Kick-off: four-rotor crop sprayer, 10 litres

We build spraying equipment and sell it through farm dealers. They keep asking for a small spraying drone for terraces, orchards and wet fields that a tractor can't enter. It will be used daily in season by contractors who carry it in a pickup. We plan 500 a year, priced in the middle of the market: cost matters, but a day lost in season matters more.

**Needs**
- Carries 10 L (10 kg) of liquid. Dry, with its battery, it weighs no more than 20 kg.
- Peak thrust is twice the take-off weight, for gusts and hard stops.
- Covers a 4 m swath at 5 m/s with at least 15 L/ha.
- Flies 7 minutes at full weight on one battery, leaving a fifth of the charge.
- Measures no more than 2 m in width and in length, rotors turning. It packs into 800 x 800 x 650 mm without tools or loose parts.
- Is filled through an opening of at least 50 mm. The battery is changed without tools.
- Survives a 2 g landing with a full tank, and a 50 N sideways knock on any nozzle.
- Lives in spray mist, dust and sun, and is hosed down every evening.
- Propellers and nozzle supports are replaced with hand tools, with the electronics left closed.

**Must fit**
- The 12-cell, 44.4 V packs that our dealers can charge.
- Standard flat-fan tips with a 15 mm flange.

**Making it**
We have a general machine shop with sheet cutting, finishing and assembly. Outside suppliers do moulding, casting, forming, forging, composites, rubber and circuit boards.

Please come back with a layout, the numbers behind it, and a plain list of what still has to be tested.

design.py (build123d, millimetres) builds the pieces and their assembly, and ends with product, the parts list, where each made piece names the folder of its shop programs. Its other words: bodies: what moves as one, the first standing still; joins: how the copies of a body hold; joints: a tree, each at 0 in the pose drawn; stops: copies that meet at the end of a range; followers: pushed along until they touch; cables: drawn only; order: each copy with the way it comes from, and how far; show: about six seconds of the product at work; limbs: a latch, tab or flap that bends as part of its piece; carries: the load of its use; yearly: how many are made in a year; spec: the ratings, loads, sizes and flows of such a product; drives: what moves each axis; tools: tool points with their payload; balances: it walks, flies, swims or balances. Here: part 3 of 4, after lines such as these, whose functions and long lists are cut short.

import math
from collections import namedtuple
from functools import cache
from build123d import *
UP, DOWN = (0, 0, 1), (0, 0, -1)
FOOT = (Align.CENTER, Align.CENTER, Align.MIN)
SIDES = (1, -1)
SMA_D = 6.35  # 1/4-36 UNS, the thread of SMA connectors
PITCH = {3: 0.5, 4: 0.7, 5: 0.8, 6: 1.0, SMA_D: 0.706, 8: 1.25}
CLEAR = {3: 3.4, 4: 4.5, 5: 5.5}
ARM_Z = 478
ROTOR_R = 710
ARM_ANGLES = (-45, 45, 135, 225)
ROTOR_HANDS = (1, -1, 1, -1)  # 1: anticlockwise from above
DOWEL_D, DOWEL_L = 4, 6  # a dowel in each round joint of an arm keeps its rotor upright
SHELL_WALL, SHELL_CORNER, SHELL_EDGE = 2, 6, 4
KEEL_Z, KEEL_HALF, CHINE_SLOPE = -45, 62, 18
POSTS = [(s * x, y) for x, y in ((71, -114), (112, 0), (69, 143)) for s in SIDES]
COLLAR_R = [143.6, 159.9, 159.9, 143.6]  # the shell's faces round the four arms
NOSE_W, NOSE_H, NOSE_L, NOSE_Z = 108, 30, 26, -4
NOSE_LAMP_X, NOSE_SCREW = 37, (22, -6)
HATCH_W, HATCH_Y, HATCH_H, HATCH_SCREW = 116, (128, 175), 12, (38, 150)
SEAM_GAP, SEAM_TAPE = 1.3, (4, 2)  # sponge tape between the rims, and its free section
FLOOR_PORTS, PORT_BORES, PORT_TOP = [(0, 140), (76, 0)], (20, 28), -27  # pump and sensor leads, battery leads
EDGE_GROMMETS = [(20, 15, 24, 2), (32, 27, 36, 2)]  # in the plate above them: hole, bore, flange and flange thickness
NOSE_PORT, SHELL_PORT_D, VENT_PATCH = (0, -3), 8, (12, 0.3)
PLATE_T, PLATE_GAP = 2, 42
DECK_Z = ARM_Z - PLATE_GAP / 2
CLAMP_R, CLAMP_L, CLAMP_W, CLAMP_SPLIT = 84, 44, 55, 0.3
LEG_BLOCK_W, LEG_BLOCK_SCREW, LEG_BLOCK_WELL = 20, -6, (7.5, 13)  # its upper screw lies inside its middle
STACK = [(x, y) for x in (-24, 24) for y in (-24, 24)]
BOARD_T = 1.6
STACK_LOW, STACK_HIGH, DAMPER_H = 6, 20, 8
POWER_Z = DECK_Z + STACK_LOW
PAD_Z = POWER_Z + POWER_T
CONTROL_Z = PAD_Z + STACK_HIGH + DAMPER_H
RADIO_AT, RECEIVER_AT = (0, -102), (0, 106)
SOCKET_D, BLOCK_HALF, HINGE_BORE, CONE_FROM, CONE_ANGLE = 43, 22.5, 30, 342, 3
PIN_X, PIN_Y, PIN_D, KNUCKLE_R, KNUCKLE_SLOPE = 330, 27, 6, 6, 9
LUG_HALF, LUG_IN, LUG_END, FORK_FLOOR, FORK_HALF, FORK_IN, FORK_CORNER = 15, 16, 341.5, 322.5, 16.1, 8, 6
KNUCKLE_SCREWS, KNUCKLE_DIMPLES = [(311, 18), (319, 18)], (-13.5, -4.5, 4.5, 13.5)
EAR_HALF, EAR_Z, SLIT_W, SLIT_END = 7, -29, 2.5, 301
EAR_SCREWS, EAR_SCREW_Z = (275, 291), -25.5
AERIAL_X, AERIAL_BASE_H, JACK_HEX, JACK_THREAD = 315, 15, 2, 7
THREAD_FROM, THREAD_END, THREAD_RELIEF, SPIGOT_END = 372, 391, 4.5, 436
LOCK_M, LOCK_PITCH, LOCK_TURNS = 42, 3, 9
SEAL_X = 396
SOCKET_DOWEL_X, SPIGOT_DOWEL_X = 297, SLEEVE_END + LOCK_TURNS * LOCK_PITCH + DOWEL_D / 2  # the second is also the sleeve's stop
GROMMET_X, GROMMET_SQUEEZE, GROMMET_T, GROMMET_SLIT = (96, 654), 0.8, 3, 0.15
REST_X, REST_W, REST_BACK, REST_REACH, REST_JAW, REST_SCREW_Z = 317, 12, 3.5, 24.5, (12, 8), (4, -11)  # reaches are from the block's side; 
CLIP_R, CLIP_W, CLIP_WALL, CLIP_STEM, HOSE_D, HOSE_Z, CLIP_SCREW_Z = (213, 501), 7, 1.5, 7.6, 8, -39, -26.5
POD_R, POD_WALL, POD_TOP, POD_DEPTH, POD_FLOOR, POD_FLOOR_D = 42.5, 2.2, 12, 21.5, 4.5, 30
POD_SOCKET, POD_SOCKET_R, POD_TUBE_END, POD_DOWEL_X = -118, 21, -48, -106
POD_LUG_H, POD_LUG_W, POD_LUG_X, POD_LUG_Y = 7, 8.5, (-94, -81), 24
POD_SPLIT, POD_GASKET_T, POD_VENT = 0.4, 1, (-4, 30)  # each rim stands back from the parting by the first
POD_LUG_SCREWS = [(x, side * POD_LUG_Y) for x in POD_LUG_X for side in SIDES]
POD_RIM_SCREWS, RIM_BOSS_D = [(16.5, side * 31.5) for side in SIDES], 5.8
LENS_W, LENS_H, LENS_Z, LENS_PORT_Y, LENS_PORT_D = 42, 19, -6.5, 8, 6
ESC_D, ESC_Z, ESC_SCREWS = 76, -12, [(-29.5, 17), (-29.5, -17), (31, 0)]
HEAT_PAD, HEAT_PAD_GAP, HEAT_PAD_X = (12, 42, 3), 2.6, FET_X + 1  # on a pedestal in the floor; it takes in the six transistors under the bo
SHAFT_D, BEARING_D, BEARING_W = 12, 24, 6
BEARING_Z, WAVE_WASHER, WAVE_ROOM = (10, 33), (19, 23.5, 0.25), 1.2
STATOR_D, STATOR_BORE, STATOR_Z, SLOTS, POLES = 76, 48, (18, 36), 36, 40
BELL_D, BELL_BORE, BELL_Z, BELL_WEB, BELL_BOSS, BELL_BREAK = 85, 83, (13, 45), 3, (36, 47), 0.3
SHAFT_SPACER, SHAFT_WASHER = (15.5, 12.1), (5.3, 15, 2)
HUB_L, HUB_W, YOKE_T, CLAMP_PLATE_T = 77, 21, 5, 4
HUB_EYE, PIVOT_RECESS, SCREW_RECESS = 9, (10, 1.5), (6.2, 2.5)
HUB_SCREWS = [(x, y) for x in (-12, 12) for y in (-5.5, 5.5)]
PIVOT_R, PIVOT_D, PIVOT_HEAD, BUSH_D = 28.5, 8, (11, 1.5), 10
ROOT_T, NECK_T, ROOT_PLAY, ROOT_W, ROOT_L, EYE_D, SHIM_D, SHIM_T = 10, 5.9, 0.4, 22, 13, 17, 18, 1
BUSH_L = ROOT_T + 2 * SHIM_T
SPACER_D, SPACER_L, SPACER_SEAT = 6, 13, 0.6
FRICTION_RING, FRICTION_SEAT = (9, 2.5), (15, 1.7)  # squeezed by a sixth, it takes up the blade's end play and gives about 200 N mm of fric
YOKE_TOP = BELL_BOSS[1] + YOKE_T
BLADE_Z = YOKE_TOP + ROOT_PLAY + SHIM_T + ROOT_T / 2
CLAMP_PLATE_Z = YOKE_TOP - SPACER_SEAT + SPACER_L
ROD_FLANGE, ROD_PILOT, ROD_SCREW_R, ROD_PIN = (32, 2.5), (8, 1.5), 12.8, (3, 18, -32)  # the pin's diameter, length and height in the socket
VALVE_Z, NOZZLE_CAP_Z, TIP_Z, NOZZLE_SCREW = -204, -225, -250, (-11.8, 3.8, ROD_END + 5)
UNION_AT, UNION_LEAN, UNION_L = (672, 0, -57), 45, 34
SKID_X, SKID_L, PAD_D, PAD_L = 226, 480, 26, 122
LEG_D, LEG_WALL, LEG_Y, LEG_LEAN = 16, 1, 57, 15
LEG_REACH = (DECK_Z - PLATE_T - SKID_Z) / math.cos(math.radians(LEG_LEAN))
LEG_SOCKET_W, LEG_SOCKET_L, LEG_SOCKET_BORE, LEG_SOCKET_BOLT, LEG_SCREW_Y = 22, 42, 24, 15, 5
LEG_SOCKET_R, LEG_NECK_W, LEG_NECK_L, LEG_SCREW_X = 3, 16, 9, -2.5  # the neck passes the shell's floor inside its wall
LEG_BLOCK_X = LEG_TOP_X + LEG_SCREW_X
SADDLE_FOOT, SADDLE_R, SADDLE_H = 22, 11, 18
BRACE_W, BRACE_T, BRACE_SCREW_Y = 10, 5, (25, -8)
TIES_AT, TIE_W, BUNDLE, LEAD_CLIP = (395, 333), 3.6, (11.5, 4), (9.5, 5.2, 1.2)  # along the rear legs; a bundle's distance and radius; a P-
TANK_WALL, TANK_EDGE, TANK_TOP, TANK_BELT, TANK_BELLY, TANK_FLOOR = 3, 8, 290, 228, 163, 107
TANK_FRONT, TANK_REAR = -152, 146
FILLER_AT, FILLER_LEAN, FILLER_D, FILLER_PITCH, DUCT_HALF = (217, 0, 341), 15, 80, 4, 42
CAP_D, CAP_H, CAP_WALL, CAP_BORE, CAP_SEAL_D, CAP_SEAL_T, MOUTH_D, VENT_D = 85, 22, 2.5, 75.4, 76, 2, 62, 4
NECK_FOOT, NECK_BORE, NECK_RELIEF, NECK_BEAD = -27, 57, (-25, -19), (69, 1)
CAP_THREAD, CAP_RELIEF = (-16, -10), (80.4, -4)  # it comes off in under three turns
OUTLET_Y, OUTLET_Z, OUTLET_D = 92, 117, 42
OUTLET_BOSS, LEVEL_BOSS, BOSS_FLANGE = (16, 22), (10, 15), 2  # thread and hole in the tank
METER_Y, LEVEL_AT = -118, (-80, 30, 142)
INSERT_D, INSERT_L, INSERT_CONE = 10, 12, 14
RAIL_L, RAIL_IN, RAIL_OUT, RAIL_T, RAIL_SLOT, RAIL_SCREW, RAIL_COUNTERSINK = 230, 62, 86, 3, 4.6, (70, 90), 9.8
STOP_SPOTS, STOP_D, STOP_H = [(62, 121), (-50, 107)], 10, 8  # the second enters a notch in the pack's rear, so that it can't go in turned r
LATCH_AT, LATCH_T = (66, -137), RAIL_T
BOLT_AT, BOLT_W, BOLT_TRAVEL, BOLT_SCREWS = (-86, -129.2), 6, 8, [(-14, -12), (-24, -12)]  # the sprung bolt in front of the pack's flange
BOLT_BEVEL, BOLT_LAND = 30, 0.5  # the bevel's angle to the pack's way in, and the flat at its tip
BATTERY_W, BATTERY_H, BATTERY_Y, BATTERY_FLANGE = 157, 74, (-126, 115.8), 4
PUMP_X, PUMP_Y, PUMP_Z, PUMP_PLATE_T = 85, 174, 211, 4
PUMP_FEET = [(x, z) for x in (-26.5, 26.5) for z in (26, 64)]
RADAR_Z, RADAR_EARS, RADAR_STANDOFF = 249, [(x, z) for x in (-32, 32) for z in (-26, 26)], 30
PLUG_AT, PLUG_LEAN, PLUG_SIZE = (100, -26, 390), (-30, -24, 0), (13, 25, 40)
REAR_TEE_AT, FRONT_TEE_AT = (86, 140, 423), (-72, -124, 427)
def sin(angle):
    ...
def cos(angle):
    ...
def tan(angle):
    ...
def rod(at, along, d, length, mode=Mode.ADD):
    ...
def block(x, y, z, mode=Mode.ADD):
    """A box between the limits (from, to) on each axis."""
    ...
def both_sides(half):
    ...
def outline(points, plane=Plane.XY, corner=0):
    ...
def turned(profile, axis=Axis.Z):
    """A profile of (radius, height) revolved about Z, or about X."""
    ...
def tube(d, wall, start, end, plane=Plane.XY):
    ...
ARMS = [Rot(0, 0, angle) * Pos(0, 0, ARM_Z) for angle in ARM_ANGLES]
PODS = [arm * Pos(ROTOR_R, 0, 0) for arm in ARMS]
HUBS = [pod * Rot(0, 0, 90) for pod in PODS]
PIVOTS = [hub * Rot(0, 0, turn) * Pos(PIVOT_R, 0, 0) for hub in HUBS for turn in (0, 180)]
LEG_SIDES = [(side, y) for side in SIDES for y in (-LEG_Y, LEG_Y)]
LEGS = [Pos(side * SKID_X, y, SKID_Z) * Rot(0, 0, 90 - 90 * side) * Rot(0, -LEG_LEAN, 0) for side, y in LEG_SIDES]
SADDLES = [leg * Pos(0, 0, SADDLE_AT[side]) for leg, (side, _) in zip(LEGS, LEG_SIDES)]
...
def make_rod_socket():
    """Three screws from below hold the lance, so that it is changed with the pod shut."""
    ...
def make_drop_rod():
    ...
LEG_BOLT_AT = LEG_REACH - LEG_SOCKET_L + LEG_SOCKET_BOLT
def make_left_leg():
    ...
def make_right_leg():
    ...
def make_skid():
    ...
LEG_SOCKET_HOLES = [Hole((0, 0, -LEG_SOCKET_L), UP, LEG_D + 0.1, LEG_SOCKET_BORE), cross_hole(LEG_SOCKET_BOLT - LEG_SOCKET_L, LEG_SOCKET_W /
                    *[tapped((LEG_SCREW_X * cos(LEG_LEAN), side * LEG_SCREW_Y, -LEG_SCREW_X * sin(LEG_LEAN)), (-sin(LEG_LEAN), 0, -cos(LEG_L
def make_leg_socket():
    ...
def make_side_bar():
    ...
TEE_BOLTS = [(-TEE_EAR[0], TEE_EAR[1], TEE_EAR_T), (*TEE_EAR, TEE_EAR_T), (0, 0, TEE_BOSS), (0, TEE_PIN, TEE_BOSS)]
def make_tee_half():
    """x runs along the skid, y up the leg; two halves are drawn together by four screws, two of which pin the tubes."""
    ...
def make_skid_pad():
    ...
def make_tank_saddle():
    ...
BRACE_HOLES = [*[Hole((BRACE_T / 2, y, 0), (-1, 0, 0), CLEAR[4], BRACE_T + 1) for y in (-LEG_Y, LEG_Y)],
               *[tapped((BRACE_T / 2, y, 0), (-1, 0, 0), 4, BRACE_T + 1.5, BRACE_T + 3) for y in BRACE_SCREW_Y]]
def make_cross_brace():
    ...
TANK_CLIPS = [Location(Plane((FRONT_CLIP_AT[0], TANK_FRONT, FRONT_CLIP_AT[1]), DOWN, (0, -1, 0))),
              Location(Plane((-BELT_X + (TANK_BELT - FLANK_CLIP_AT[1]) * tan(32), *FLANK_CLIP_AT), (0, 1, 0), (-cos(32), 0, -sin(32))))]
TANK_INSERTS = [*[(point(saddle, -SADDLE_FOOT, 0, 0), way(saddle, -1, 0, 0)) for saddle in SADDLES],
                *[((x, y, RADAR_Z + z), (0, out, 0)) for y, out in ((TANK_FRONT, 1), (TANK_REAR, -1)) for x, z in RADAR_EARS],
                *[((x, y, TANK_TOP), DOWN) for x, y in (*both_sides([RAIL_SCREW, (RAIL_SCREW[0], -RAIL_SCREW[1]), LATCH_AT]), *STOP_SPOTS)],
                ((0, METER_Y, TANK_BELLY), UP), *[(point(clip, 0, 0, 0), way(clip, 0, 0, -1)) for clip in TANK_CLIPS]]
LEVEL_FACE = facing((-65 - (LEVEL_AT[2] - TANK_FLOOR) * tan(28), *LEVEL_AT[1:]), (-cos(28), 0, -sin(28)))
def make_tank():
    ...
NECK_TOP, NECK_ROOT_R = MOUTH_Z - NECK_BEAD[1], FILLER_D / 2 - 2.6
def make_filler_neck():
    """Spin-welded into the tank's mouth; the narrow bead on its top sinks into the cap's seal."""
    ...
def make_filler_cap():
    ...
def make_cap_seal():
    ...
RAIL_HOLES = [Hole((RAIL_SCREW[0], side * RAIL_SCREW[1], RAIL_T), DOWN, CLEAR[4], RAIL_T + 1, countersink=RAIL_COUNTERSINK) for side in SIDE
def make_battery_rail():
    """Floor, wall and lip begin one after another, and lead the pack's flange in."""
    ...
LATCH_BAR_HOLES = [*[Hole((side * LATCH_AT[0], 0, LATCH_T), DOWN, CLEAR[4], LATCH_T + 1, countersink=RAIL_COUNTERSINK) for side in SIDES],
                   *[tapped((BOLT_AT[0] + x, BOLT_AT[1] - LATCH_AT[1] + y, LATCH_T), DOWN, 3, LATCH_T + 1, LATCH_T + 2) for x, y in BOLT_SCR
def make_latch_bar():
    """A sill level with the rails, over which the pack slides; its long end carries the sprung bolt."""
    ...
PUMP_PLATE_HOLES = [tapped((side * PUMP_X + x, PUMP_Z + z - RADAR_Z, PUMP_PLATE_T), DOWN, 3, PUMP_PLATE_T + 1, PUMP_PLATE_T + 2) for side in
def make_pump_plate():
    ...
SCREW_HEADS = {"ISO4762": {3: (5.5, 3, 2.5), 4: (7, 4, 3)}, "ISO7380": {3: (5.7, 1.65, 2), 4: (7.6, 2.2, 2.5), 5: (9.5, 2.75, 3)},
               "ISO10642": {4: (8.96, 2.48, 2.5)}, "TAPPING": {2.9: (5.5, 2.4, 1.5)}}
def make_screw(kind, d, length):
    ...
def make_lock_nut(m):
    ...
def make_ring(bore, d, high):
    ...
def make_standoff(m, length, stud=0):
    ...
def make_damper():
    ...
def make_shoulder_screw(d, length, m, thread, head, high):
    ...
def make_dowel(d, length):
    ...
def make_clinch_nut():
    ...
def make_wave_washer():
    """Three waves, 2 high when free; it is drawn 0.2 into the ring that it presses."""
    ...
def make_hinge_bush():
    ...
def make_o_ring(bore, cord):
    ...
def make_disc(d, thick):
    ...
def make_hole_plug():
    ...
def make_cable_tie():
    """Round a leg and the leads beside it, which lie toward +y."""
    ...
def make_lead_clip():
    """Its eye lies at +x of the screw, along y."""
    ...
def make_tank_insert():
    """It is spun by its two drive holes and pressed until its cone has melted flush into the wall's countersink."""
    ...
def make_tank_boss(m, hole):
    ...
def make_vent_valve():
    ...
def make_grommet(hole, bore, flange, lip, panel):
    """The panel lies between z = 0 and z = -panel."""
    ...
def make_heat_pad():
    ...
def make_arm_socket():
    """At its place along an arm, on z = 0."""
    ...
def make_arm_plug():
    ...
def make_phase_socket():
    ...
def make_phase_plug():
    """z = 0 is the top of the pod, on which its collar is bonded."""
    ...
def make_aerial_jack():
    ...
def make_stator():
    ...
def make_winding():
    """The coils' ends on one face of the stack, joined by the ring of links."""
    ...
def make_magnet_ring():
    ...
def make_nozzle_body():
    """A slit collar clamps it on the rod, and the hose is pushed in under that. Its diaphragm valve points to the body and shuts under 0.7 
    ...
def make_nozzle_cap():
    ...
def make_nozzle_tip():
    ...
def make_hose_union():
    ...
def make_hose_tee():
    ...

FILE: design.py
def sma_nut(z):
    """The profile of a coupling nut that is screwed home on a jack whose seat lies at z."""
    return [(0, z + JACK_HEX + JACK_THREAD), (SMA_D / 2, z + JACK_HEX + JACK_THREAD), (SMA_D / 2, z + JACK_HEX + 1), (4.5, z + JACK_HEX + 1)]


def make_helix_aerial():
    return turned([*sma_nut(-AERIAL_BASE_H), (4.5, 0), (10.5, 0), (10.5, 36.5), (9, 38), (0, 38)])


def make_rod_aerial():
    return turned([*sma_nut(0), (4.5, 14), (3.7, 17), (3.3, 100), (2, 103), (0, 103)])


def make_camera():
    with BuildPart() as camera:
        block((-8, 8), (-8, 8), (-14, -SHELL_WALL))
        rod((0, 0, -SHELL_WALL), UP, 12, 4)
        rod((0, 0, 2), DOWN, 8, 0.6, Mode.SUBTRACT)
    return camera.part


def make_headlamp():
    return turned([(0, -12), (5, -12), (5, 0), (6.5, 0), (6.5, 1.2), (4.5, 2.8), (0, 3.5)])


def make_module(w, l, h):
    with BuildPart() as module:
        Box(w, l, h, align=FOOT)
        fillet(module.edges().filter_by(Axis.Z), 3)
    return module.part


def make_radar():
    with BuildPart() as radar:
        with BuildSketch():
            RectangleRounded(86, 62, 4)
        extrude(amount=15)
        chamfer(radar.edges().group_by(Axis.Z)[-1], 2)
        for x, y in RADAR_EARS:
            block((x - 4.5, x + 4.5), sorted((y * 0.82, y * 1.3)), (3, 15), Mode.SUBTRACT)
            rod((x, y, 0), UP, CLEAR[4], 3, Mode.SUBTRACT)
    return radar.part


def make_battery():
    front, rear = BATTERY_Y
    half, face = BATTERY_W / 2, front + 12
    with BuildPart() as battery:
        block((2 - half, half - 2), (face + 2, rear - 2), (0, BATTERY_H - 2))
        fillet(battery.edges().filter_by(Axis.Y).group_by(Axis.Z)[-1], 4)
        for y in ((face, face + 24), (rear - 24, rear)):  # end caps with corner buffers
            block((1 - half, half - 1), (y[0] + 1, y[1] - 1), (0, BATTERY_H - 1))
            for x in ((-half, 30 - half), (half - 30, half)):
                block(x, y, (BATTERY_H - 16, BATTERY_H))
            for z in range(14, 54, 8):  # ribs on their sides
                block((-half, half), (y[0] + 4, y[1] - 4), (z, z + 4))
        wide = RAIL_OUT - 3
        extrude(outline(both_sides([(wide, front), (wide, rear - 12), (wide - 4, rear)])), BATTERY_FLANGE, dir=UP)
        key_x, key_y = STOP_SPOTS[1]
        block((key_x - 7, key_x + 7), (key_y - STOP_D / 2 - 0.2, rear), (0, STOP_H + 1), Mode.SUBTRACT)
        for x in (-half + 14, half - 14):  # buffers on the top and the ends
            for y in ((face - 1.5, face + 10), (rear - 10, rear)):
                block((x - 9, x + 9), y, (BATTERY_H - 10, BATTERY_H + 2))
        for side in SIDES:  # posts of the front frame
            block(sorted((side * 62, side * (half - 4))), (face - 3, face + 1), (BATTERY_FLANGE, BATTERY_H - 16))
        block((-56, 56), (face - 6, face + 1), (20, 52))  # charge display
        with Locations(*[(x, face - 6, 40) for x in (0, 8, 16, 24)]):
            Box(4, 2, 6, mode=Mode.SUBTRACT)
        for x in (-34, 34):  # handle
            block((x - 6, x + 6), (face - 10, face + 1), (56, 66))
        rod((-34, face - 6, 61), (1, 0, 0), 6, 68)
    return battery.part


def make_battery_plug():
    with BuildPart() as plug:
        Box(*PLUG_SIZE)
        chamfer(plug.edges().filter_by(Axis.Z), 3)
    return plug.part


def make_latch_body():
    """The bolt leaves it toward +x; its spring isn't drawn"""
    with BuildPart() as body:
        block((-28, 0), (-6, 6), (0, 8))
        block((-28, 0), (-16, 0), (0, 2))
        block((-28, 0), (-BOLT_W / 2 - 0.1, BOLT_W / 2 + 0.1), (0.9, 6.1), Mode.SUBTRACT)
        for x, y in BOLT_SCREWS:
            rod((x, y, 0), UP, CLEAR[3], 2, Mode.SUBTRACT)
    return body.part


def make_latch_bolt():
    """The pack pushes it back by its bevel on the way in; a finger pulls it by its tab."""
    half, heel = BOLT_W / 2, BOLT_TRAVEL - (BOLT_W - BOLT_LAND) * tan(BOLT_BEVEL)
    with BuildPart() as bolt:
        extrude(outline([(-31, -half), (heel, -half), (BOLT_TRAVEL, half - BOLT_LAND), (BOLT_TRAVEL, half), (-31, half)], Plane.XY.offset(1)), 5, dir=UP)
        block((-31, -28), (-half - 2, half + 2), (1, 14))
    return bolt.part


PUMP_FOOT_Y = TANK_REAR + PUMP_PLATE_T - PUMP_Y
PUMP_PORT, PUMP_FOOT_T = 19, 2.5


def make_pump():
    with BuildPart() as pump:
        rod((0, 0, 22), UP, 44, 44)
        with BuildSketch(Plane.XY.offset(66)):
            RectangleRounded(42, 42, 7)
        extrude(amount=-3)
        with BuildSketch(Plane.XY.offset(-8)):
            RectangleRounded(2 * PUMP_PORT, 44, 6)
        extrude(amount=30)
        rod((0, 0, -8), DOWN, 30, 7)
        for x in (-9, 0, 9):
            block((x - 1.5, x + 1.5), (20, 24), (-6, 16))
        block((-31, 31), (PUMP_FOOT_Y, PUMP_FOOT_Y + PUMP_FOOT_T), (21, 69))
        block((-12, 12), (PUMP_FOOT_Y, -15), (24, 62))
        for x, z in PUMP_FEET:
            rod((x, PUMP_FOOT_Y, z), (0, 1, 0), CLEAR[3], PUMP_FOOT_T, Mode.SUBTRACT)
        rod((-PUMP_PORT, 0, 0), (1, 0, 0), 10, 2 * PUMP_PORT, Mode.SUBTRACT)
        add(turned([(0, 10), (9, 10), (9, 20), (2.53, 20), (2.53, 28), (12.3, 28), (12.3, 56), (2.53, 56), (2.53, 62), (0, 62)]), mode=Mode.SUBTRACT)
        rod((0, 0, 0), UP, 8, 10, Mode.SUBTRACT)
    return pump.part


def make_pump_rotor():
    with BuildPart() as rotor:
        add(turned([(0, 18), (2.5, 18), (2.5, 28.1), (12, 28.1), (12, 55.9), (2.5, 55.9), (2.5, 61), (0, 61)]))
        rod((1.5, 0, 12), UP, 13, 7)  # the eccentric, which works the diaphragm
    return rotor.part


def make_pump_fitting():
    with BuildPart() as fitting:
        with BuildSketch():
            RegularPolygon(6.5, 6, major_radius=False)
        extrude(amount=8)
        rod((0, 0, 8), UP, 12, 4)
        rod((0, 0, 0), DOWN, 10, 7)
        rod((0, 0, 12), DOWN, HOSE_D, 11, Mode.SUBTRACT)
        rod((0, 0, 12), DOWN, 5, 20, Mode.SUBTRACT)
    return fitting.part


def make_stem_elbow():
    with BuildPart() as elbow:
        rod((0, 0, 1), UP, HOSE_D, 12)
        rod((0, 0, 13), UP, 11, 16)
        rod((-6, 0, 28), (1, 0, 0), 13, 22)
        rod((16, 0, 28), (-1, 0, 0), HOSE_D + 0.1, 20, Mode.SUBTRACT)
        rod((0, 0, 1), UP, 5, 27, Mode.SUBTRACT)
    return elbow.part


def make_suction_tube():
    return tube(HOSE_D, 1.5, 8, PUMP_X - PUMP_PORT - 1)


def make_outlet_strainer():
    with BuildPart() as outlet:
        add(turned([(0, -22), (7, -22), (7, -10), (OUTLET_BOSS[0] / 2, -10), (OUTLET_BOSS[0] / 2, 0), (11, 0), (11, 6), (7, 7), (7, 22), (0, 22)]))
        rod((0, 0, 15), (1, 0, 0), 12.5, 21)
        rod((0, 0, -22), UP, 8, 40, Mode.SUBTRACT)
        rod((0, 0, 15), (1, 0, 0), HOSE_D + 0.2, 21, Mode.SUBTRACT)
    return outlet.part


def make_flow_meter():
    with BuildPart() as meter:
        add(turned([(0, 8), (2, 8), (2, 0), (11, 0), (11, -22), (13.5, -24), (13.5, -35), (12, -36), (0, -36)]))
        for x in (-6, 6):
            rod((x, 0, -29.5), (0, 1, 0), 11, 18)
            rod((x, 18, -29.5), (0, -1, 0), HOSE_D + 0.1, 14, Mode.SUBTRACT)
    return meter.part


def make_level_sensor():
    return turned([(0, -15), (4, -11), (5, -10), (5, 0), (8, 0), (8, 5), (0, 5)])


# ---- Where the copies stand

FLIP = Rot(180, 0, 0)
ALONG_X = Rot(0, 90, 0)
ROOT_CLAMPS = [arm * Pos(CLAMP_R, 0, 0) * turn for arm in ARMS for turn in (FLIP, Rot(0, 0, 0))]
CLIPS = [arm * Pos(r, 0, 0) * Rot(0, 0, 90) * Rot(90, 0, 0) for arm in ARMS for r in CLIP_R]
RESTS = [arm * Pos(REST_X, -BLOCK_HALF, 0) * Rot(0, 0, -90) * Rot(90, 0, 0) for arm in ARMS]
PINS = [arm * Pos(PIN_X, PIN_Y, 0) for arm in ARMS]
REAR_ARMS, ROD_ARMS = (1, 2), (0, 2)
TEES = [leg * Rot(0, 0, 90) * Rot(90, 0, 0) for leg in LEGS]  # z looks outward
SIDE_BARS = [LEGS[k] * Pos(LEG_SOCKET_W / 2, side * LEG_Y, LEG_BOLT_AT) * Rot(0, 0, 90) * Rot(90, 0, 0) for k, side in ((0, 1), (2, -1))]
SKIDS = [LEGS[k] * Pos(0, side * LEG_Y, 0) * Rot(90, 0, 0) for k, side in ((0, 1), (2, -1))]
RAILS = [Pos(0, 0, TANK_TOP) * Rot(0, 0, turn) for turn in (0, 180)]
STOPS = [Pos(*spot, TANK_TOP) for spot in STOP_SPOTS]
LATCH_BAR, LATCH = Pos(0, LATCH_AT[1], TANK_TOP), Pos(*BOLT_AT, TANK_TOP + LATCH_T)
SUNK = Pos(0, 0, (SCREW_HEADS["ISO10642"][4][0] - RAIL_COUNTERSINK) / 2)
PUMP_PLATE = Pos(0, TANK_REAR, RADAR_Z) * Rot(0, 0, 180) * Rot(90, 0, 0)
INLETS = [pump * Pos(-side * PUMP_PORT, 0, 0) * Rot(0, -90 * side, 0) for pump, side in zip(PUMPS, SIDES)]
OUTLETS = [pump * Pos(side * PUMP_PORT, 0, 0) * Rot(0, 90 * side, 0) for pump, side in zip(PUMPS, SIDES)]
ELBOWS = [Location(Plane(point(port, 0, 0, 0), (0, -sin(35), cos(35)), way(port, 0, 0, 1))) for port in OUTLETS]
SUCTION_TEE = Pos(0, PUMP_Y, PUMP_Z)
HOSE_TEES = [Pos(*REAR_TEE_AT) * Rot(0, 0, 155) * Rot(0, 18, 0), Pos(*FRONT_TEE_AT) * Rot(0, 0, -8) * Rot(0, 5, 0)]

OUTLET_FACE = Pos(0, OUTLET_Y, OUTLET_Z) * Rot(-90, 0, 0)
STRAINER, LEVEL_SENSOR = OUTLET_FACE * Pos(0, 0, BOSS_FLANGE), LEVEL_FACE * Pos(0, 0, BOSS_FLANGE)
METER = Pos(0, METER_Y, TANK_BELLY)
UNIONS = [arm * Pos(*UNION_AT) * Rot(0, -UNION_LEAN, 0) for arm in ARMS]
FANS = [pod * Rot(0, 0, 90 - angle) for pod, angle in zip(PODS, ARM_ANGLES)]  # the tips are set to spray across the line of flight
DOWELS = [(CLAMP_R, -PLATE_GAP / 2 - PLATE_T), (CLAMP_R, PLATE_GAP / 2 + PLATE_T - DOWEL_L), (SOCKET_DOWEL_X, SOCKET_D / 2 - DOWEL_L), (SPIGOT_DOWEL_X, -HINGE_BORE / 2 - DOWEL_L),
          (ROTOR_R + POD_DOWEL_X, -POD_SOCKET_R)]  # x, and z of the lower end
ARM_GROMMETS = [[arm * Plane.YZ.offset(x - GROMMET_T / 2).location for arm in ARMS] for x in GROMMET_X]
ARM_PLUGS = [Rot(0, 0, angle) * Pos(0, 0, PAD_Z) for angle in ARM_ANGLES]
PORTS = [SHELL * Pos(*spot, PORT_TOP - 2 * GROMMET_T) for spot in FLOOR_PORTS]
NOSE_GROMMET = SHELL * NOSE * Pos(*NOSE_PORT, -(SHELL_WALL + GROMMET_T) / 2)
TOP_SEATS, BOTTOM_SEATS = ([arm * Pos(AERIAL_X, 0, 0) * turn * Pos(0, 0, BLOCK_HALF) for arm in ARMS] for turn in (Rot(0, 0, 0), FLIP))
JACKS = [*[TOP_SEATS[k] for k in REAR_ARMS], *[BOTTOM_SEATS[k] for k in ROD_ARMS]]
BLANKS = [*[TOP_SEATS[k] for k in range(4) if k not in REAR_ARMS], *[BOTTOM_SEATS[k] for k in range(4) if k not in ROD_ARMS]]
BRACE = SADDLES[2] * Pos(SADDLE_R + BRACE_T / 2, -LEG_Y, 0)
LEAD_CLIPS = [*[BRACE * Pos(BRACE_T / 2, y, 0) * ALONG_X for y in BRACE_SCREW_Y], *TANK_CLIPS]
REAR_LEGS = {1: LEGS[1], -1: LEGS[3] * Rot(0, 0, 180)}  # y looks to the rear
PLUG = Pos(*PLUG_AT) * Rot(*PLUG_LEAN)
COMPASS_AT = (0, 161, ARM_Z + KEEL_Z - HATCH_H + SHELL_WALL)


def on(places, spots, z=0):
    """A place at each spot (x, y) of each frame."""
    return [place * Pos(x, y, z) for place in places for x, y in spots]


WORLD = [Location()]

if __name__ == "__main__":
    inner_ring, outer_ring = make_ring(SHAFT_D, 15.8, BEARING_W), make_ring(15.9, BEARING_D, BEARING_W)
    lens, blade_ccw, blade_cw = make_lamp_lens(), make_blade_ccw(), make_blade_cw()

    def copies(piece, places):
        return [place * piece for place in places]

    assembly = Compound(children=[
        Pos(0, 0, DECK_Z - PLATE_T) * make_lower_plate(),  # Lower plate-1
        Pos(0, 0, DECK_Z + PLATE_GAP) * make_upper_plate(),  # Upper plate-1
        Pos(*FLOOR_PORTS[0], DECK_Z) * make_grommet(*EDGE_GROMMETS[0], PLATE_T),  # Port grommet-1
        Pos(*FLOOR_PORTS[1], DECK_Z) * make_grommet(*EDGE_GROMMETS[1], PLATE_T),  # Wide port grommet-1
        *copies(make_root_clamp(), ROOT_CLAMPS),  # Root clamp
        *copies(make_dowel(DOWEL_D, DOWEL_L), [arm * Pos(x, 0, z) for arm in ARMS for x, z in DOWELS]),  # Arm dowel
        *copies(make_screw("ISO4762", 4, 50), [*on(WORLD, ROOT_BOLTS, DECK_Z + PLATE_GAP + PLATE_T), *on(WORLD, TIE_BOLTS, DECK_Z + PLATE_GAP)]),  # Root bolt
        *copies(make_clinch_nut(), [p * FLIP for p in on(WORLD, ROOT_BOLTS + TIE_BOLTS, DECK_Z - PLATE_T)]),  # Root nut
        *copies(make_standoff(3, PLATE_GAP), on(WORLD, POSTS, DECK_Z)),  # Frame post
        SHELL * make_canopy(),  # Canopy-1
        SHELL * make_lower_shell(),  # Lower shell-1
        SHELL * seam_tape(-90),  # Front seal-1
        SHELL * seam_tape(90),  # Rear seal-1
        *copies(seam_tape(0), [SHELL, SHELL * Pos(0, 0, SEAM_TAPE[1]) * Rot(0, 180, 0)]),  # Side seal
        PORTS[0] * make_tail_grommet(),  # Tail grommet-1
        PORTS[1] * make_battery_grommet(),  # Battery grommet-1
        NOSE_GROMMET * make_nose_grommet(),  # Nose grommet-1
        *copies(make_disc(*VENT_PATCH), [*[pod * Pos(POD_VENT[0], -POD_VENT[1], POD_WALL - POD_DEPTH) for pod in PODS], SHELL * GRILLE * Pos(0, 0, -SHELL_WALL) * FLIP]),  # Vent patch
        *copies(make_screw("ISO7380", 3, 10), on(WORLD, POSTS, DECK_Z + PLATE_GAP + PLATE_T + 1.5)),  # Canopy screw
        *copies(make_screw("ISO7380", 3, 10), [p * FLIP for p in on(WORLD, POSTS, DECK_Z - PLATE_T - 2)]),  # Shell screw
        *copies(make_arm_collar(), [arm * Pos(r, 0, 0) * ALONG_X for arm, r in zip(ARMS, COLLAR_R)]),  # Arm collar
        SHELL * NOSE * make_nose_housing(),  # Nose housing-1
        *copies(make_screw("TAPPING", 2.9, 9.5), [SHELL * NOSE * Pos(s * NOSE_SCREW[0], NOSE_SCREW[1], -SHELL_WALL) * FLIP for s in SIDES]),  # Nose screw
        SHELL * NOSE * Pos(0, 0, NOSE_L) * make_camera(),  # Camera-1
        *copies(make_headlamp(), [SHELL * NOSE * Pos(s * NOSE_LAMP_X, 0, NOSE_L) for s in SIDES]),  # Headlamp
        SHELL * GRILLE * make_rear_grille(),  # Rear grille-1
        Pos(0, 0, ARM_Z + KEEL_Z) * make_rear_hatch(),  # Rear hatch-1
        *copies(make_screw("TAPPING", 2.9, 9.5), [Pos(s * HATCH_SCREW[0], HATCH_SCREW[1], ARM_Z + KEEL_Z + SHELL_WALL) for s in SIDES]),  # Hatch screw
        Pos(*COMPASS_AT) * make_module(30, 16, 7),  # Compass-1
        Pos(*RADIO_AT, DECK_Z) * make_module(60, 36, 16),  # Radio-1
        Pos(*RECEIVER_AT, DECK_Z) * make_module(52, 36, 14),  # Satellite receiver-1
        *copies(make_standoff(3, STACK_LOW, 8), on(WORLD, STACK, DECK_Z)),  # Low standoff
        *copies(make_lock_nut(3), [p * FLIP for p in on(WORLD, STACK, DECK_Z - PLATE_T)]),  # Stack nut
        Pos(0, 0, POWER_Z) * make_power_board(),  # Power board-1
        *copies(make_arm_socket(), ARM_PLUGS),  # Arm socket
        *copies(make_arm_plug(), ARM_PLUGS),  # Arm plug
        *copies(make_standoff(3, STACK_HIGH, 6), on(WORLD, STACK, PAD_Z)),  # High standoff
        *copies(make_damper(), on(WORLD, STACK, CONTROL_Z - DAMPER_H)),  # Damper
        Pos(0, 0, CONTROL_Z) * make_flight_board(),  # Flight board-1
        Pos(0, 0, CONTROL_Z + BOARD_T) * make_flight_cover(),  # Flight cover-1
        *copies(make_screw("ISO7380", 3, 8), on(WORLD, STACK, CONTROL_Z + BOARD_T + 1.5)),  # Cover screw
        *copies(make_stub_tube(), ARMS),  # Stub tube
        *copies(make_inner_hinge(), ARMS),  # Inner hinge
        *copies(make_screw("ISO4762", 3, 14), [arm * facing((x, -EAR_HALF, EAR_SCREW_Z), (0, -1, 0)) for arm in ARMS for x in EAR_SCREWS]),  # Hinge screw
        *copies(make_screw("ISO7380", 3, 6), on(ARMS, KNUCKLE_SCREWS, BLOCK_HALF)),  # Knuckle screw
        *copies(make_arm_rest(), RESTS),  # Arm rest
        *copies(make_screw("ISO7380", 3, 8), [rest * facing(hole.at, (1, 0, 0)) for rest in RESTS for hole in REST_HOLES]),  # Rest screw
        *copies(make_aerial_jack(), JACKS),  # Aerial jack
        *copies(make_hole_plug(), BLANKS),  # Hole plug
        *copies(make_aerial_base(), JACKS[:2]),  # Aerial base
        *copies(make_helix_aerial(), [base * Pos(0, 0, AERIAL_BASE_H) for base in JACKS[:2]]),  # Helix aerial
        *copies(make_rod_aerial(), JACKS[2:]),  # Rod aerial
        *copies(make_shoulder_screw(PIN_D, 2 * BLOCK_HALF, 5, 9.5, 10, 4.5), [pin * Pos(0, 0, -BLOCK_HALF) for pin in PINS]),  # Hinge pin
        *copies(make_lock_nut(5), [pin * Pos(0, 0, -BLOCK_HALF) * FLIP for pin in PINS]),  # Pin nut
        *copies(make_outer_hinge(), ARMS),  # Outer hinge
        *copies(make_hinge_bush(), [pin * turn * Pos(0, 0, LUG_HALF) for pin in PINS for turn in (Rot(0, 0, 0), FLIP)]),  # Hinge bush
        *copies(make_lock_sleeve(), ARMS),  # Lock sleeve
        *copies(make_o_ring(37.5, 1.5), [arm * Pos(SEAL_X, 0, 0) * ALONG_X for arm in ARMS]),  # Sleeve ring
        *copies(make_arm_tube(), ARMS),  # Arm tube
        *copies(make_lead_grommet(), [*ARM_GROMMETS[1], ARM_GROMMETS[0][3]]),  # Lead grommet
        *copies(make_aerial_grommet(), ARM_GROMMETS[0][:2]),  # Aerial grommet
        ARM_GROMMETS[0][2] * make_twin_grommet(),  # Twin grommet-1
        *copies(make_hose_clip(), CLIPS),  # Hose clip
        *copies(make_screw("ISO7380", 3, 12), [clip * facing((CLIP_STEM / 2, CLIP_SCREW_Z, 0), (1, 0, 0)) for clip in CLIPS]),  # Clip screw
        *copies(make_lock_nut(3), [clip * facing((-CLIP_STEM / 2, CLIP_SCREW_Z, 0), (-1, 0, 0)) for clip in CLIPS]),  # Clip nut
        *copies(make_pod_top(), PODS),  # Pod top
        *copies(make_phase_plug(), on(PODS, PHASE_PADS[1:2], POD_TOP)),  # Phase plug
        *copies(make_phase_socket(), on(PODS, PHASE_PADS[1:2], ESC_Z + BOARD_T)),  # Phase socket
        *copies(make_pod_gasket(), [pod * Pos(0, 0, -POD_GASKET_T / 2) for pod in PODS]),  # Pod gasket
        *copies(make_pod_bottom(), [pod * FLIP for pod in PODS]),  # Pod bottom
        *copies(make_screw("ISO4762", 3, 14), on(PODS, POD_LUG_SCREWS, POD_LUG_H)),  # Lug screw
        *copies(make_screw("ISO4762", 3, 25), [p * FLIP for p in on(PODS, POD_RIM_SCREWS, 3 - POD_DEPTH)]),  # Rim screw
        *copies(lens, [PODS[k] * Pos(0, 0, LENS_Z) for k in (0, 3)]),  # Front lens
        *copies(lens, [PODS[k] * Pos(0, 0, LENS_Z) for k in REAR_ARMS]),  # Rear lens
        *copies(make_heat_pad(), [pod * Pos(HEAT_PAD_X, 0, -PEDESTAL_Z) for pod in PODS]),  # Heat pad
        *copies(make_speed_board(), [pod * Pos(0, 0, ESC_Z) for pod in PODS]),  # Speed board
        *copies(make_screw("ISO7380", 3, 6), on(PODS, ESC_SCREWS, ESC_Z + BOARD_T)),  # Board screw
        *copies(make_stator_carrier(), PODS),  # Stator carrier
        *copies(make_screw("ISO7380", 4, 10), [p * FLIP for p in on(PODS, CARRIER_SCREWS, POD_TOP - POD_WALL)]),  # Carrier screw
        *copies(make_stator(), PODS),  # Stator
        *copies(make_winding(), [pod * Pos(0, 0, z) for pod in PODS for z in (STATOR_Z[0] - 3, STATOR_Z[1])]),  # Winding
        *copies(outer_ring, [pod * Pos(0, 0, z) for pod in PODS for z in BEARING_Z]),  # Bearing outer ring
        *copies(inner_ring, [pod * Pos(0, 0, z) for pod in PODS for z in BEARING_Z]),  # Bearing inner ring
        *copies(make_wave_washer(), [pod * Pos(0, 0, BEARING_Z[1] - WAVE_ROOM) for pod in PODS]),  # Wave washer
        *copies(make_motor_bell(), HUBS),  # Motor bell
        *copies(make_magnet_ring(), HUBS),  # Magnet ring
        *copies(make_motor_shaft(), HUBS),  # Motor shaft
        *copies(make_shaft_spacer(), HUBS),  # Shaft spacer
        *copies(make_bearing_spacer(), HUBS),  # Bearing spacer
        *copies(make_ring(*SHAFT_WASHER), [hub * Pos(0, 0, BEARING_Z[0] - SHAFT_WASHER[2]) for hub in HUBS]),  # Shaft washer
        *copies(make_screw("ISO7380", 5, 10), [hub * Pos(0, 0, BEARING_Z[0] - SHAFT_WASHER[2]) * FLIP for hub in HUBS]),  # Shaft screw
        *copies(make_blade_yoke(), [hub * Pos(0, 0, BELL_BOSS[1]) for hub in HUBS]),  # Blade yoke
        *copies(make_blade_pin(), [pivot * Pos(0, 0, BELL_BOSS[1]) for pivot in PIVOTS]),  # Blade pin
        *copies(make_o_ring(*FRICTION_RING), [pivot * Pos(0, 0, YOKE_TOP + (ROOT_PLAY - FRICTION_SEAT[1]) / 2) for pivot in PIVOTS]),  # Friction ring
        *copies(make_ring(3.2, SPACER_D, SPACER_L), on(HUBS, HUB_SCREWS, YOKE_TOP - SPACER_SEAT)),  # Hub spacer
        *copies(make_clamp_plate(), [hub * Pos(0, 0, CLAMP_PLATE_Z) for hub in HUBS]),  # Clamp plate
        *copies(make_screw("ISO4762", 3, 25), on(HUBS, HUB_SCREWS, CLAMP_PLATE_Z + CLAMP_PLATE_T - SCREW_RECESS[1])),  # Hub screw
        *copies(make_screw("ISO7380", 5, 10), [pivot * Pos(0, 0, BELL_BOSS[1] + PIN_TOP) for pivot in PIVOTS]),  # Blade bolt
        *copies(make_ring(PIVOT_D + 0.03, BUSH_D + 0.04, BUSH_L), [pivot * Pos(0, 0, BLADE_Z - BUSH_L / 2) for pivot in PIVOTS]),  # Blade bush
        *copies(make_ring(BUSH_D, SHIM_D, SHIM_T), [pivot * Pos(0, 0, BLADE_Z + z) for pivot in PIVOTS for z in (-BUSH_L / 2, ROOT_T / 2)]),  # Blade washer
        *copies(blade_ccw, [pivot * Pos(0, 0, BLADE_Z) for k, pivot in enumerate(PIVOTS) if ROTOR_HANDS[k // 2] > 0]),  # Blade CCW
        *copies(blade_cw, [pivot * Pos(0, 0, BLADE_Z) for k, pivot in enumerate(PIVOTS) if ROTOR_HANDS[k // 2] < 0]),  # Blade CW
        *copies(make_rod_socket(), [pod * Pos(0, 0, -POD_DEPTH) for pod in PODS]),  # Rod socket
        *copies(make_screw("ISO7380", 3, 8), [p * FLIP for p in on(PODS, ROD_SCREWS, -POD_DEPTH - ROD_FLANGE[1])]),  # Socket screw
        *copies(make_dowel(*ROD_PIN[:2]), [pod * facing((0, -ROD_PIN[1] / 2, ROD_PIN[2] - POD_DEPTH), (0, 1, 0)) for pod in PODS]),  # Rod pin
        *copies(make_drop_rod(), PODS),  # Drop rod
        *copies(make_nozzle_body(), PODS),  # Nozzle body
        *copies(make_screw("ISO7380", 3, 12), [pod * facing(NOZZLE_SCREW, (0, 1, 0)) for pod in PODS]),  # Nozzle screw
        *copies(make_lock_nut(3), [pod * facing(NOZZLE_SCREW, (0, -1, 0)) * Pos(0, 0, 2 * NOZZLE_SCREW[1]) for pod in PODS]),  # Nozzle nut
        *copies(make_nozzle_tip(), FANS),  # Nozzle tip
        *copies(make_nozzle_cap(), PODS),  # Nozzle cap
        *copies(make_hose_union(), UNIONS),  # Hose union
        *copies(make_leg_socket(), [leg * Pos(0, 0, LEG_REACH) for leg in LEGS]),  # Leg socket
        *copies(make_leg_seal(), [leg * Pos(0, 0, LEG_REACH - LEG_NECK_L) for leg in LEGS]),  # Leg seal
        *copies(make_leg_block(), [Pos(side * LEG_BLOCK_X, y, DECK_Z) * Rot(0, 0, 90 - 90 * side) for side, y in LEG_SIDES]),  # Leg block
        *copies(make_screw("ISO4762", 4, 40), on(WORLD, LEG_SCREWS, DECK_Z + PLATE_GAP - LEG_BLOCK_WELL[1])),  # Leg screw
        *copies(make_screw("ISO7380", 4, 10), on(WORLD, BLOCK_SCREWS, DECK_Z + PLATE_GAP + PLATE_T)),  # Block screw
        *copies(make_left_leg(), LEGS[:2]),  # Left leg
        *copies(make_right_leg(), LEGS[2:]),  # Right leg
        *copies(make_side_bar(), SIDE_BARS),  # Side bar
        *copies(make_screw("ISO7380", 4, 30), [leg * Pos(LEG_SOCKET_W / 2 + PLATE_T, 0, LEG_BOLT_AT) * ALONG_X for leg in LEGS]),  # Leg bolt
        *copies(make_lock_nut(4), [leg * Pos(-LEG_SOCKET_W / 2, 0, LEG_BOLT_AT) * ALONG_X * FLIP for leg in LEGS]),  # Leg nut
        *copies(make_tee_half(), [tee * Rot(0, turn, 0) for tee in TEES for turn in (0, 180)]),  # Tee half
        *copies(make_screw("ISO7380", 3, 14), [tee * Pos(*at) for tee in TEES for at in TEE_BOLTS[:2]]),  # Tee screw
        *copies(make_screw("ISO7380", 3, 30), [tee * Pos(*at) for tee in TEES for at in TEE_BOLTS[2:]]),  # Skid bolt
        *copies(make_lock_nut(3), [tee * Pos(x, y, -z) * FLIP for tee in TEES for x, y, z in TEE_BOLTS]),  # Tee nut
        *copies(make_skid(), SKIDS),  # Skid
        *copies(make_skid_pad(), [skid * turn * Pos(0, 0, SKID_L / 2) for skid in SKIDS for turn in (Rot(0, 0, 0), FLIP)]),  # Skid pad
        *copies(make_tank_saddle(), SADDLES),  # Tank saddle
        BRACE * make_cross_brace(),  # Cross brace-1
        *copies(make_lead_clip(), LEAD_CLIPS),  # Lead clip
        *copies(make_screw("ISO7380", 4, 8), [clip * Pos(0, 0, 2 * LEAD_CLIP[2]) for clip in LEAD_CLIPS]),  # Lead clip screw
        *copies(make_cable_tie(), [leg * Pos(0, 0, z) for leg in REAR_LEGS.values() for z in TIES_AT]),  # Cable tie
        *copies(make_screw("ISO4762", 4, 40), [saddle * Pos(SADDLE_R, 0, 0) * ALONG_X for saddle in SADDLES[:2]]),  # Saddle screw
        *copies(make_screw("ISO4762", 4, 45), [saddle * Pos(SADDLE_R + BRACE_T, 0, 0) * ALONG_X for saddle in SADDLES[2:]]),  # Brace screw
        make_tank(),  # Tank-1
        *copies(make_tank_insert(), [facing(at, along) for at, along in TANK_INSERTS]),  # Tank insert
        FILLER * make_filler_neck(),  # Filler neck-1
        FILLER * make_filler_cap(),  # Filler cap-1
        FILLER * Pos(0, 0, -CAP_WALL - CAP_SEAL_T) * make_cap_seal(),  # Cap seal-1
        FILLER * make_vent_valve(),  # Vent valve-1
        OUTLET_FACE * make_tank_boss(*OUTLET_BOSS),  # Outlet boss-1
        STRAINER * make_outlet_strainer(),  # Outlet strainer-1
        METER * make_flow_meter(),  # Flow meter-1
        LEVEL_FACE * make_tank_boss(*LEVEL_BOSS),  # Sensor boss-1
        LEVEL_SENSOR * make_level_sensor(),  # Level sensor-1
        *copies(make_battery_rail(), RAILS),  # Battery rail
        *copies(make_screw("ISO10642", 4, 10), [rail * Pos(*hole.at) * SUNK for rail in RAILS for hole in RAIL_HOLES]),  # Rail screw
        *copies(make_ring(4.3, STOP_D, STOP_H), STOPS),  # Battery stop
        *copies(make_screw("ISO7380", 4, 16), [stop * Pos(0, 0, STOP_H) for stop in STOPS]),  # Stop screw
        Pos(0, 0, TANK_TOP + RAIL_T) * make_battery(),  # Battery-1
        PLUG * make_battery_plug(),  # Battery plug-1
        LATCH_BAR * make_latch_bar(),  # Latch bar-1
        *copies(make_screw("ISO10642", 4, 10), [LATCH_BAR * Pos(*hole.at) * SUNK for hole in LATCH_BAR_HOLES[:2]]),  # Latch screw
        LATCH * make_latch_body(),  # Latch body-1
        LATCH * make_latch_bolt(),  # Latch bolt-1
        *copies(make_screw("ISO7380", 3, 6), on([LATCH], BOLT_SCREWS, 2)),  # Latch body screw
        PUMP_PLATE * make_pump_plate(),  # Pump plate-1
        *copies(make_standoff(4, RADAR_STANDOFF, 10), on([PUMP_PLATE], RADAR_EARS, PUMP_PLATE_T)),  # Radar standoff
        *copies(make_radar(), RADARS),  # Radar
        *copies(make_screw("ISO7380", 4, 10), on(RADARS, RADAR_EARS, 3)),  # Radar screw
        *copies(make_pump(), PUMPS),  # Pump
        *copies(make_pump_rotor(), PUMPS),  # Pump rotor
        *copies(make_screw("ISO7380", 3, 6), [pump * facing((x, PUMP_FOOT_Y + PUMP_FOOT_T, z), (0, 1, 0)) for pump in PUMPS for x, z in PUMP_FEET]),  # Pump screw
        *copies(make_pump_fitting(), INLETS + OUTLETS),  # Pump fitting
        *copies(make_stem_elbow(), ELBOWS),  # Stem elbow
        *copies(make_suction_tube(), [SUCTION_TEE * Rot(0, 90 * side, 0) for side in SIDES]),  # Suction tube
        *copies(make_hose_tee(), [SUCTION_TEE, *HOSE_TEES]),  # Hose tee
    ])


# ---- The product


def named(name, numbers):
    return [f"{name}-{n}" for n in numbers]


def each(name, count):
    return named(name, range(1, count + 1))


def of(k, name, count=1):
    """The copies of a piece that belong to the k-th arm, leg or pump."""
    return named(name, range(k * count + 1, (k + 1) * count + 1))


def one(k, name):
    return f"{name}-{k + 1}"


def blade(k, i):
    return f"Blade {'CCW' if ROTOR_HANDS[k] > 0 else 'CW'}-{k // 2 * 2 + i + 1}"


def lens_of(k):
    return ("Front lens-1", "Rear lens-1", "Rear lens-2", "Front lens-2")[k]


def leg_of(k):
    return f"{'Left' if k < 2 else 'Right'} leg-{k % 2 + 1}"


def made(folder, material, finish, **more):
    return {"folder": folder, "material": material, "finish": finish, **more}


def bought(name, material, finish, grams, *threads, **more):
    return {"bought": name, "material": material, "finish": finish, "grams": grams, **({"threads": list(threads)} if threads else {}), **more}


def thread(male, d, start, end, pitch=None):
    ends = [v if isinstance(v, tuple) else (0, 0, v) for v in (start, end)]
    return {"male": male, "d": d, "pitch": pitch or PITCH[d], "from": ends[0], "to": ends[1]}


def threads_of(holes):
    return [thread(False, h.tap, tuple(h.at), tuple(a + h.tap_depth * b for a, b in zip(h.at, h.along))) for h in holes if h.tap]


BLUE, WHITE, BLACK, ANODISED = "#2f7fe0 plastic", "#f2f2f0 plastic", "#222224 plastic", "#2b2b2e anodised aluminium"
PAINTED, YELLOW = "#2b2b2e paint", "#e8c020 plastic"
AL6061, AL7075, NYLON, EPDM = "aluminium 6061-T6", "aluminium 7075-T6", "PA6-GF30", "rubber EPDM"
MOTOR = "brushless outrunner stator and magnet ring 76 x 18, 36 slots 40 poles, 100 KV, 50.4 V 54 A"
PUMP = "brushless pump motor 48 V 40 W with diaphragm head, 2.5 L/min, 5 bar"
NOZZLE = "spray nozzle for a 14 mm rod and 6 mm hose, with anti-drip diaphragm valve, bayonet cap and 110-015 flat-fan tip"
LATCH_UNIT = "spring bolt latch 28 x 12, bolt bevelled 30 deg, 8 mm of travel at 6 N, stainless"

TAPE = "self-adhesive silicone sponge tape 4 x 2, cut to length"
# All screws in metal threads are set with medium thread locker; every loose nut is a lock nut.
SCREWS = {"Root bolt": "ISO4762 M4x50", "Root nut": "CLINCH M4", "Canopy screw": "ISO7380 M3x10", "Shell screw": "ISO7380 M3x10", "Nose screw": "TAPPING 2.9x9.5",
          "Hatch screw": "TAPPING 2.9x9.5", "Stack nut": "ISO10511 M3", "Cover screw": "ISO7380 M3x8", "Hinge screw": "ISO4762 M3x14", "Rest screw": "ISO7380 M3x8",
          "Pin nut": "ISO7040 M5", "Clip screw": "ISO7380 M3x12", "Clip nut": "ISO10511 M3", "Lug screw": "ISO4762 M3x14", "Rim screw": "ISO4762 M3x25", "Board screw": "ISO7380 M3x6",
          "Carrier screw": "ISO7380 M4x10", "Shaft screw": "ISO7380 M5x10", "Hub screw": "ISO4762 M3x25", "Socket screw": "ISO7380 M3x8", "Leg screw": "ISO4762 M4x40",
          "Leg bolt": "ISO7380 M4x30", "Leg nut": "ISO10511 M4", "Tee screw": "ISO7380 M3x14", "Skid bolt": "ISO7380 M3x30", "Tee nut": "ISO10511 M3",
          "Saddle screw": "ISO4762 M4x40", "Brace screw": "ISO4762 M4x45", "Rail screw": "ISO10642 M4x10", "Stop screw": "ISO7380 M4x16", "Radar screw": "ISO7380 M4x10",
          "Pump screw": "ISO7380 M3x6", "Nozzle screw": "ISO7380 M3x12", "Nozzle nut": "ISO10511 M3", "Blade bolt": "ISO7380 M5x10", "Knuckle screw": "ISO7380 M3x6",
          "Latch screw": "ISO10642 M4x10", "Latch body screw": "ISO7380 M3x6", "Lead clip screw": "ISO7380 M4x8", "Block screw": "ISO7380 M4x10", "Arm dowel": "ISO2338 4x6", "Rod pin": "ISO2338 3x18"}

PIECES = {
    "Lower plate": made("lower_plate", AL6061, ANODISED),
    "Upper plate": made("upper_plate", AL6061, ANODISED),
    "Root clamp": made("root_clamp", AL6061, ANODISED),
    "Leg block": made("leg_block", AL6061, ANODISED, threads=threads_of(LEG_BLOCK_HOLES)),
    "Canopy": made("canopy", "ASA", BLUE),
    "Lower shell": made("lower_shell", "ASA", BLUE),
    "Rear hatch": made("rear_hatch", "ASA", BLUE),
    "Nose housing": made("nose_housing", "ASA", BLACK),
    "Rear grille": made("rear_grille", "ASA", BLACK),
    "Arm collar": made("arm_collar", EPDM, "black rubber"),
    "Leg seal": made("leg_seal", "foam", "black rubber"),  # closed-cell EPDM
    "Power board": made("power_board", "FR4", "green"),
    "Flight board": made("flight_board", "FR4", "green"),
    "Flight cover": made("flight_cover", "ABS", BLACK),
    "Stub tube": made("stub_tube", AL6061, ANODISED),
    "Arm tube": made("arm_tube", AL6061, ANODISED),
    **{f"{kind.capitalize()} grommet": made(f"{kind}_grommet", EPDM, "black rubber") for kind in GROMMETS},
    "Inner hinge": made("inner_hinge", AL7075, ANODISED, threads=threads_of(INNER_HINGE_HOLES)),
    "Outer hinge": made("outer_hinge", AL7075, ANODISED, threads=[thread(True, LOCK_M, (THREAD_FROM, 0, 0), (THREAD_END, 0, 0), LOCK_PITCH)]),
    "Lock sleeve": made("lock_sleeve", AL6061, ANODISED, threads=[thread(False, LOCK_M, (SLEEVE_THREAD[0], 0, 0), (SLEEVE_THREAD[1], 0, 0), LOCK_PITCH)]),
    "Arm rest": made("arm_rest", "PA6", BLACK),
    "Aerial base": made("aerial_base", NYLON, BLACK),
    "Hose clip": made("hose_clip", "PA6", BLACK),
    "Pod top": made("pod_top", "aluminium A380", PAINTED, threads=threads_of(POD_TOP_HOLES)),
    "Pod bottom": made("pod_bottom", "aluminium A380", PAINTED, threads=threads_of(POD_BOTTOM_HOLES)),
    "Pod gasket": made("pod_gasket", "silicone", "black rubber"),
    "Front lens": made("lamp_lens", "PC", "#9a9a9c plastic"),
    "Rear lens": made("lamp_lens", "PC", "#7dff4a plastic"),
    "Speed board": made("speed_board", "FR4", "green"),
    "Stator carrier": made("stator_carrier", AL6061, "aluminium", threads=threads_of(CARRIER_HOLES)),
    "Motor bell": made("motor_bell", AL6061, ANODISED, threads=threads_of(BELL_HOLES)),
    "Motor shaft": made("motor_shaft", "stainless steel 420", "stainless steel", threads=threads_of([SHAFT_HOLE])),
    "Shaft spacer": made("shaft_spacer", "stainless steel 303", "stainless steel"),
    "Bearing spacer": made("bearing_spacer", "stainless steel 303", "stainless steel"),
    "Blade yoke": made("blade_yoke", AL7075, ANODISED),
    "Blade pin": made("blade_pin", "stainless steel 303", "stainless steel", threads=threads_of([BLADE_PIN_HOLE])),
    "Clamp plate": made("clamp_plate", AL7075, "aluminium"),
    "Blade CCW": made("blade_ccw", NYLON, BLACK),
    "Blade CW": made("blade_cw", NYLON, BLACK),
    "Rod socket": made("rod_socket", AL6061, ANODISED),
    "Drop rod": made("drop_rod", AL6061, ANODISED),
    "Leg socket": made("leg_socket", AL6061, ANODISED, threads=threads_of(LEG_SOCKET_HOLES)),
    "Left leg": made("left_leg", AL7075, ANODISED),
    "Right leg": made("right_leg", AL7075, ANODISED),
    "Side bar": made("side_bar", AL6061, ANODISED),
    "Tee half": made("tee_half", NYLON, BLACK),
    "Skid": made("skid", AL7075, ANODISED),
    "Skid pad": made("skid_pad", EPDM, "black rubber"),
    "Tank saddle": made("tank_saddle", AL6061, ANODISED),
    "Cross brace": made("cross_brace", AL6061, ANODISED, threads=threads_of(BRACE_HOLES)),
    "Tank": made("tank", "HDPE", WHITE),
    "Filler neck": made("filler_neck", "HDPE", WHITE, threads=[thread(True, FILLER_D, NECK_TOP, NECK_RELIEF[1], FILLER_PITCH)]),
    "Filler cap": made("filler_cap", "PP", BLACK, threads=[thread(False, FILLER_D, *CAP_THREAD, FILLER_PITCH)]),
    "Cap seal": made("cap_seal", "rubber FKM", "black rubber"),
    "Battery rail": made("battery_rail", "aluminium 6063-T6", ANODISED),
    "Latch bar": made("latch_bar", AL6061, ANODISED, threads=threads_of(LATCH_BAR_HOLES)),
    "Pump plate": made("pump_plate", "aluminium 5052-H32", ANODISED, threads=threads_of(PUMP_PLATE_HOLES)),
    **{name: {"bought": size, "material": "stainless steel A2"} for name, size in SCREWS.items()},
    "Bearing outer ring": {"bought": "BEARING 6901"},
    "Bearing inner ring": {"bought": "BEARING 6901"},
    "Sleeve ring": {"bought": "ORING 37.5x1.5"},
    "Friction ring": {"bought": "ORING 9x2.5"},
    "Stator": bought(MOTOR, "electrical steel and copper", "steel", 380),
    "Winding": bought(MOTOR, "copper", "copper", 45),
    "Magnet ring": bought(MOTOR, "steel and NdFeB", "nickel", 110),
    "Shaft washer": bought("thick washer DIN 7349 5.3 x 15 x 2, stainless", "stainless steel", "stainless steel", 2.4),
    "Wave washer": bought("wave spring washer 19 x 23.5 x 0.25 for a 24 mm bearing, 2 high when free, 40 N at 1.2", "spring steel", "blackened steel", 0.3, flexible=True),
    "Hub spacer": bought("aluminium spacer 3.2 x 6 x 13", "aluminium", "aluminium", 0.7),
    "Blade bush": bought("sintered bronze bush 8 x 10 x 12", "sintered bronze", "bronze", 2.3),
    "Hinge pin": bought("shoulder screw 6 x 45, M5, ISO 7379", "alloy steel 12.9", "brass", 13, thread(True, 5, -2, -9.5)),
    "Blade washer": bought("acetal thrust washer 10 x 18 x 1", "acetal", BLACK, 0.25),
    "Hinge bush": bought("flanged composite bush 6 x 8 x 8, flange 12", "steel lined with bronze and PTFE", "steel", 1.7),
    "Frame post": bought("hexagon standoff M3 x 42, aluminium", "aluminium", "aluminium", 2.7, thread(False, 3, 0, 9), thread(False, 3, PLATE_GAP, PLATE_GAP - 9)),
    "Low standoff": bought("male-female hexagon standoff M3 x 6 + 8", "brass", "brass", 1.5, thread(True, 3, 0, -8), thread(False, 3, STACK_LOW, 1)),
    "High standoff": bought("male-female hexagon standoff M3 x 20 + 6", "brass", "brass", 4.2, thread(True, 3, 0, -6), thread(False, 3, STACK_HIGH, STACK_HIGH - 9)),
    "Radar standoff": bought("male-female hexagon standoff M4 x 30 + 10, aluminium", "aluminium", ANODISED, 3.3, thread(True, 4, 0, -10), thread(False, 4, RADAR_STANDOFF, RADAR_STANDOFF - 12)),
    "Damper": bought("vibration mount 8 x 8, M3 stud and tapped hole", "silicone and steel", "black rubber", 1.5, thread(True, 3, 0, -6), thread(False, 3, DAMPER_H, 2)),
    "Port grommet": bought("rubber grommet for a 20 mm hole, 20 x 15, 2 mm panel", "rubber", "black rubber", 2, flexible=True),
    "Wide port grommet": bought("rubber grommet for a 32 mm hole, 32 x 27, 2 mm panel", "rubber", "black rubber", 3.2, flexible=True),
    **{f"{place} seal": bought(TAPE, "silicone foam", BLUE, 0.5) for place in ("Front", "Rear", "Side")},
    "Vent patch": bought("self-adhesive vent membrane 12 mm on a polyester backing, IP67", "polyester fabric", "white plastic", 0.03),
    "Cable tie": bought("cable tie 3.6 x 140, nylon, 180 N", "nylon", BLACK, 0.5, flexible=True),
    "Lead clip": bought("nylon P-clip for a 5 mm bundle, M4", "nylon", BLACK, 0.6),
    "Heat pad": bought("very soft self-adhesive thermal gap pad 12 x 42 x 3, 6 W/mK", "silicone", "#8fa3b8 rubber", 4.8),
    "Arm socket": bought("keyed power socket XT60PW-F for boards, 30 A, 60 A peak", "nylon and brass", YELLOW, 4.5),
    "Arm plug": bought("keyed power plug XT60-M, 30 A, 60 A peak", "nylon and brass", YELLOW, 3.5),
    "Phase socket": bought("keyed three-pole socket MR60PB-F for boards, 30 A, 60 A peak", "nylon and brass", YELLOW, 4.5),
    "Phase plug": bought("keyed three-pole plug MR60-M with a collar, 30 A, 60 A peak", "nylon and brass", YELLOW, 4.5),
    "Camera": bought("FPV camera module 5 V 1 W, M12 lens", "plastic and glass", "#55565a plastic", 9),
    "Headlamp": bought("LED lamp 12 V 3 W, 10 mm", "aluminium", "#f0b428 plastic", 6),
    "Compass": bought("compass module 5 V, CAN", "plastic", BLACK, 8),
    "Radio": bought("2.4 GHz data and video radio 12 V 4 W", "aluminium", BLACK, 70),
    "Satellite receiver": bought("dual-aerial RTK receiver 5 V 2 W", "aluminium", BLACK, 45),
    "Aerial jack": bought("sealed SMA bulkhead jack 1/4-36 on its coaxial lead", "brass", "gold", 3, thread(True, SMA_D, 0, -JACK_THREAD), thread(True, SMA_D, JACK_HEX + 1, JACK_HEX + JACK_THREAD)),
    "Hole plug": bought("nylon blanking screw 1/4-36", "nylon", BLACK, 0.3, thread(True, SMA_D, 0, -6)),
    "Helix aerial": bought("GNSS helix aerial 21 x 38, SMA plug", "plastic", "#151517 plastic", 18, thread(False, SMA_D, JACK_HEX + 1 - AERIAL_BASE_H, JACK_HEX + JACK_THREAD - AERIAL_BASE_H)),
    "Rod aerial": bought("2.4 GHz rod aerial 103 long, SMA plug", "plastic", BLACK, 10, thread(False, SMA_D, JACK_HEX + 1, JACK_HEX + JACK_THREAD)),
    "Radar": bought("24 GHz obstacle radar 12 V 2 W, CAN", "plastic", BLACK, 95),
    "Battery": bought("lithium polymer pack 12S 44.4 V 16 Ah, 15 C (240 A), in a hard case, with protection board, fuse and thermistor", "lithium polymer", "#2a2a2c plastic", 4300),
    "Battery plug": bought("keyed anti-spark plug and socket with 8 mm contacts, 150 A, 300 A peak, mated", "nylon and brass", "#e89a20 plastic", 45),
    "Battery stop": bought("aluminium spacer 4.3 x 10 x 8", "aluminium", ANODISED, 1.4),
    "Latch body": bought(LATCH_UNIT, "stainless steel", "blackened steel", 14),
    "Latch bolt": bought(LATCH_UNIT, "stainless steel", "blackened steel", 10),
    "Tank insert": bought("spin-weld plug 10 x 12, 90 degree cone of 14, with a closed-end stainless M4 insert", "HDPE", WHITE, 2.5, thread(False, 4, 0, INSERT_L - 1.5)),
    "Outlet boss": bought("spin-weld tank boss M16x1.5", "HDPE", WHITE, 2, thread(False, OUTLET_BOSS[0], BOSS_FLANGE, -8, 1.5)),
    "Sensor boss": bought("spin-weld tank boss M10x1", "HDPE", WHITE, 1.2, thread(False, LEVEL_BOSS[0], BOSS_FLANGE, -8, 1)),
    "Vent valve": bought("two-way tank vent valve for a 4 mm hole: duckbill inlet, umbrella relief valve at 0.03 bar", "rubber FKM", "black rubber", 0.2),
    "Outlet strainer": bought("tank outlet M16x1.5 with its seal, 50 mesh strainer and swivelling 8 mm push-in elbow", "PP", BLACK, 14, thread(True, OUTLET_BOSS[0], 0, -10, 1.5)),
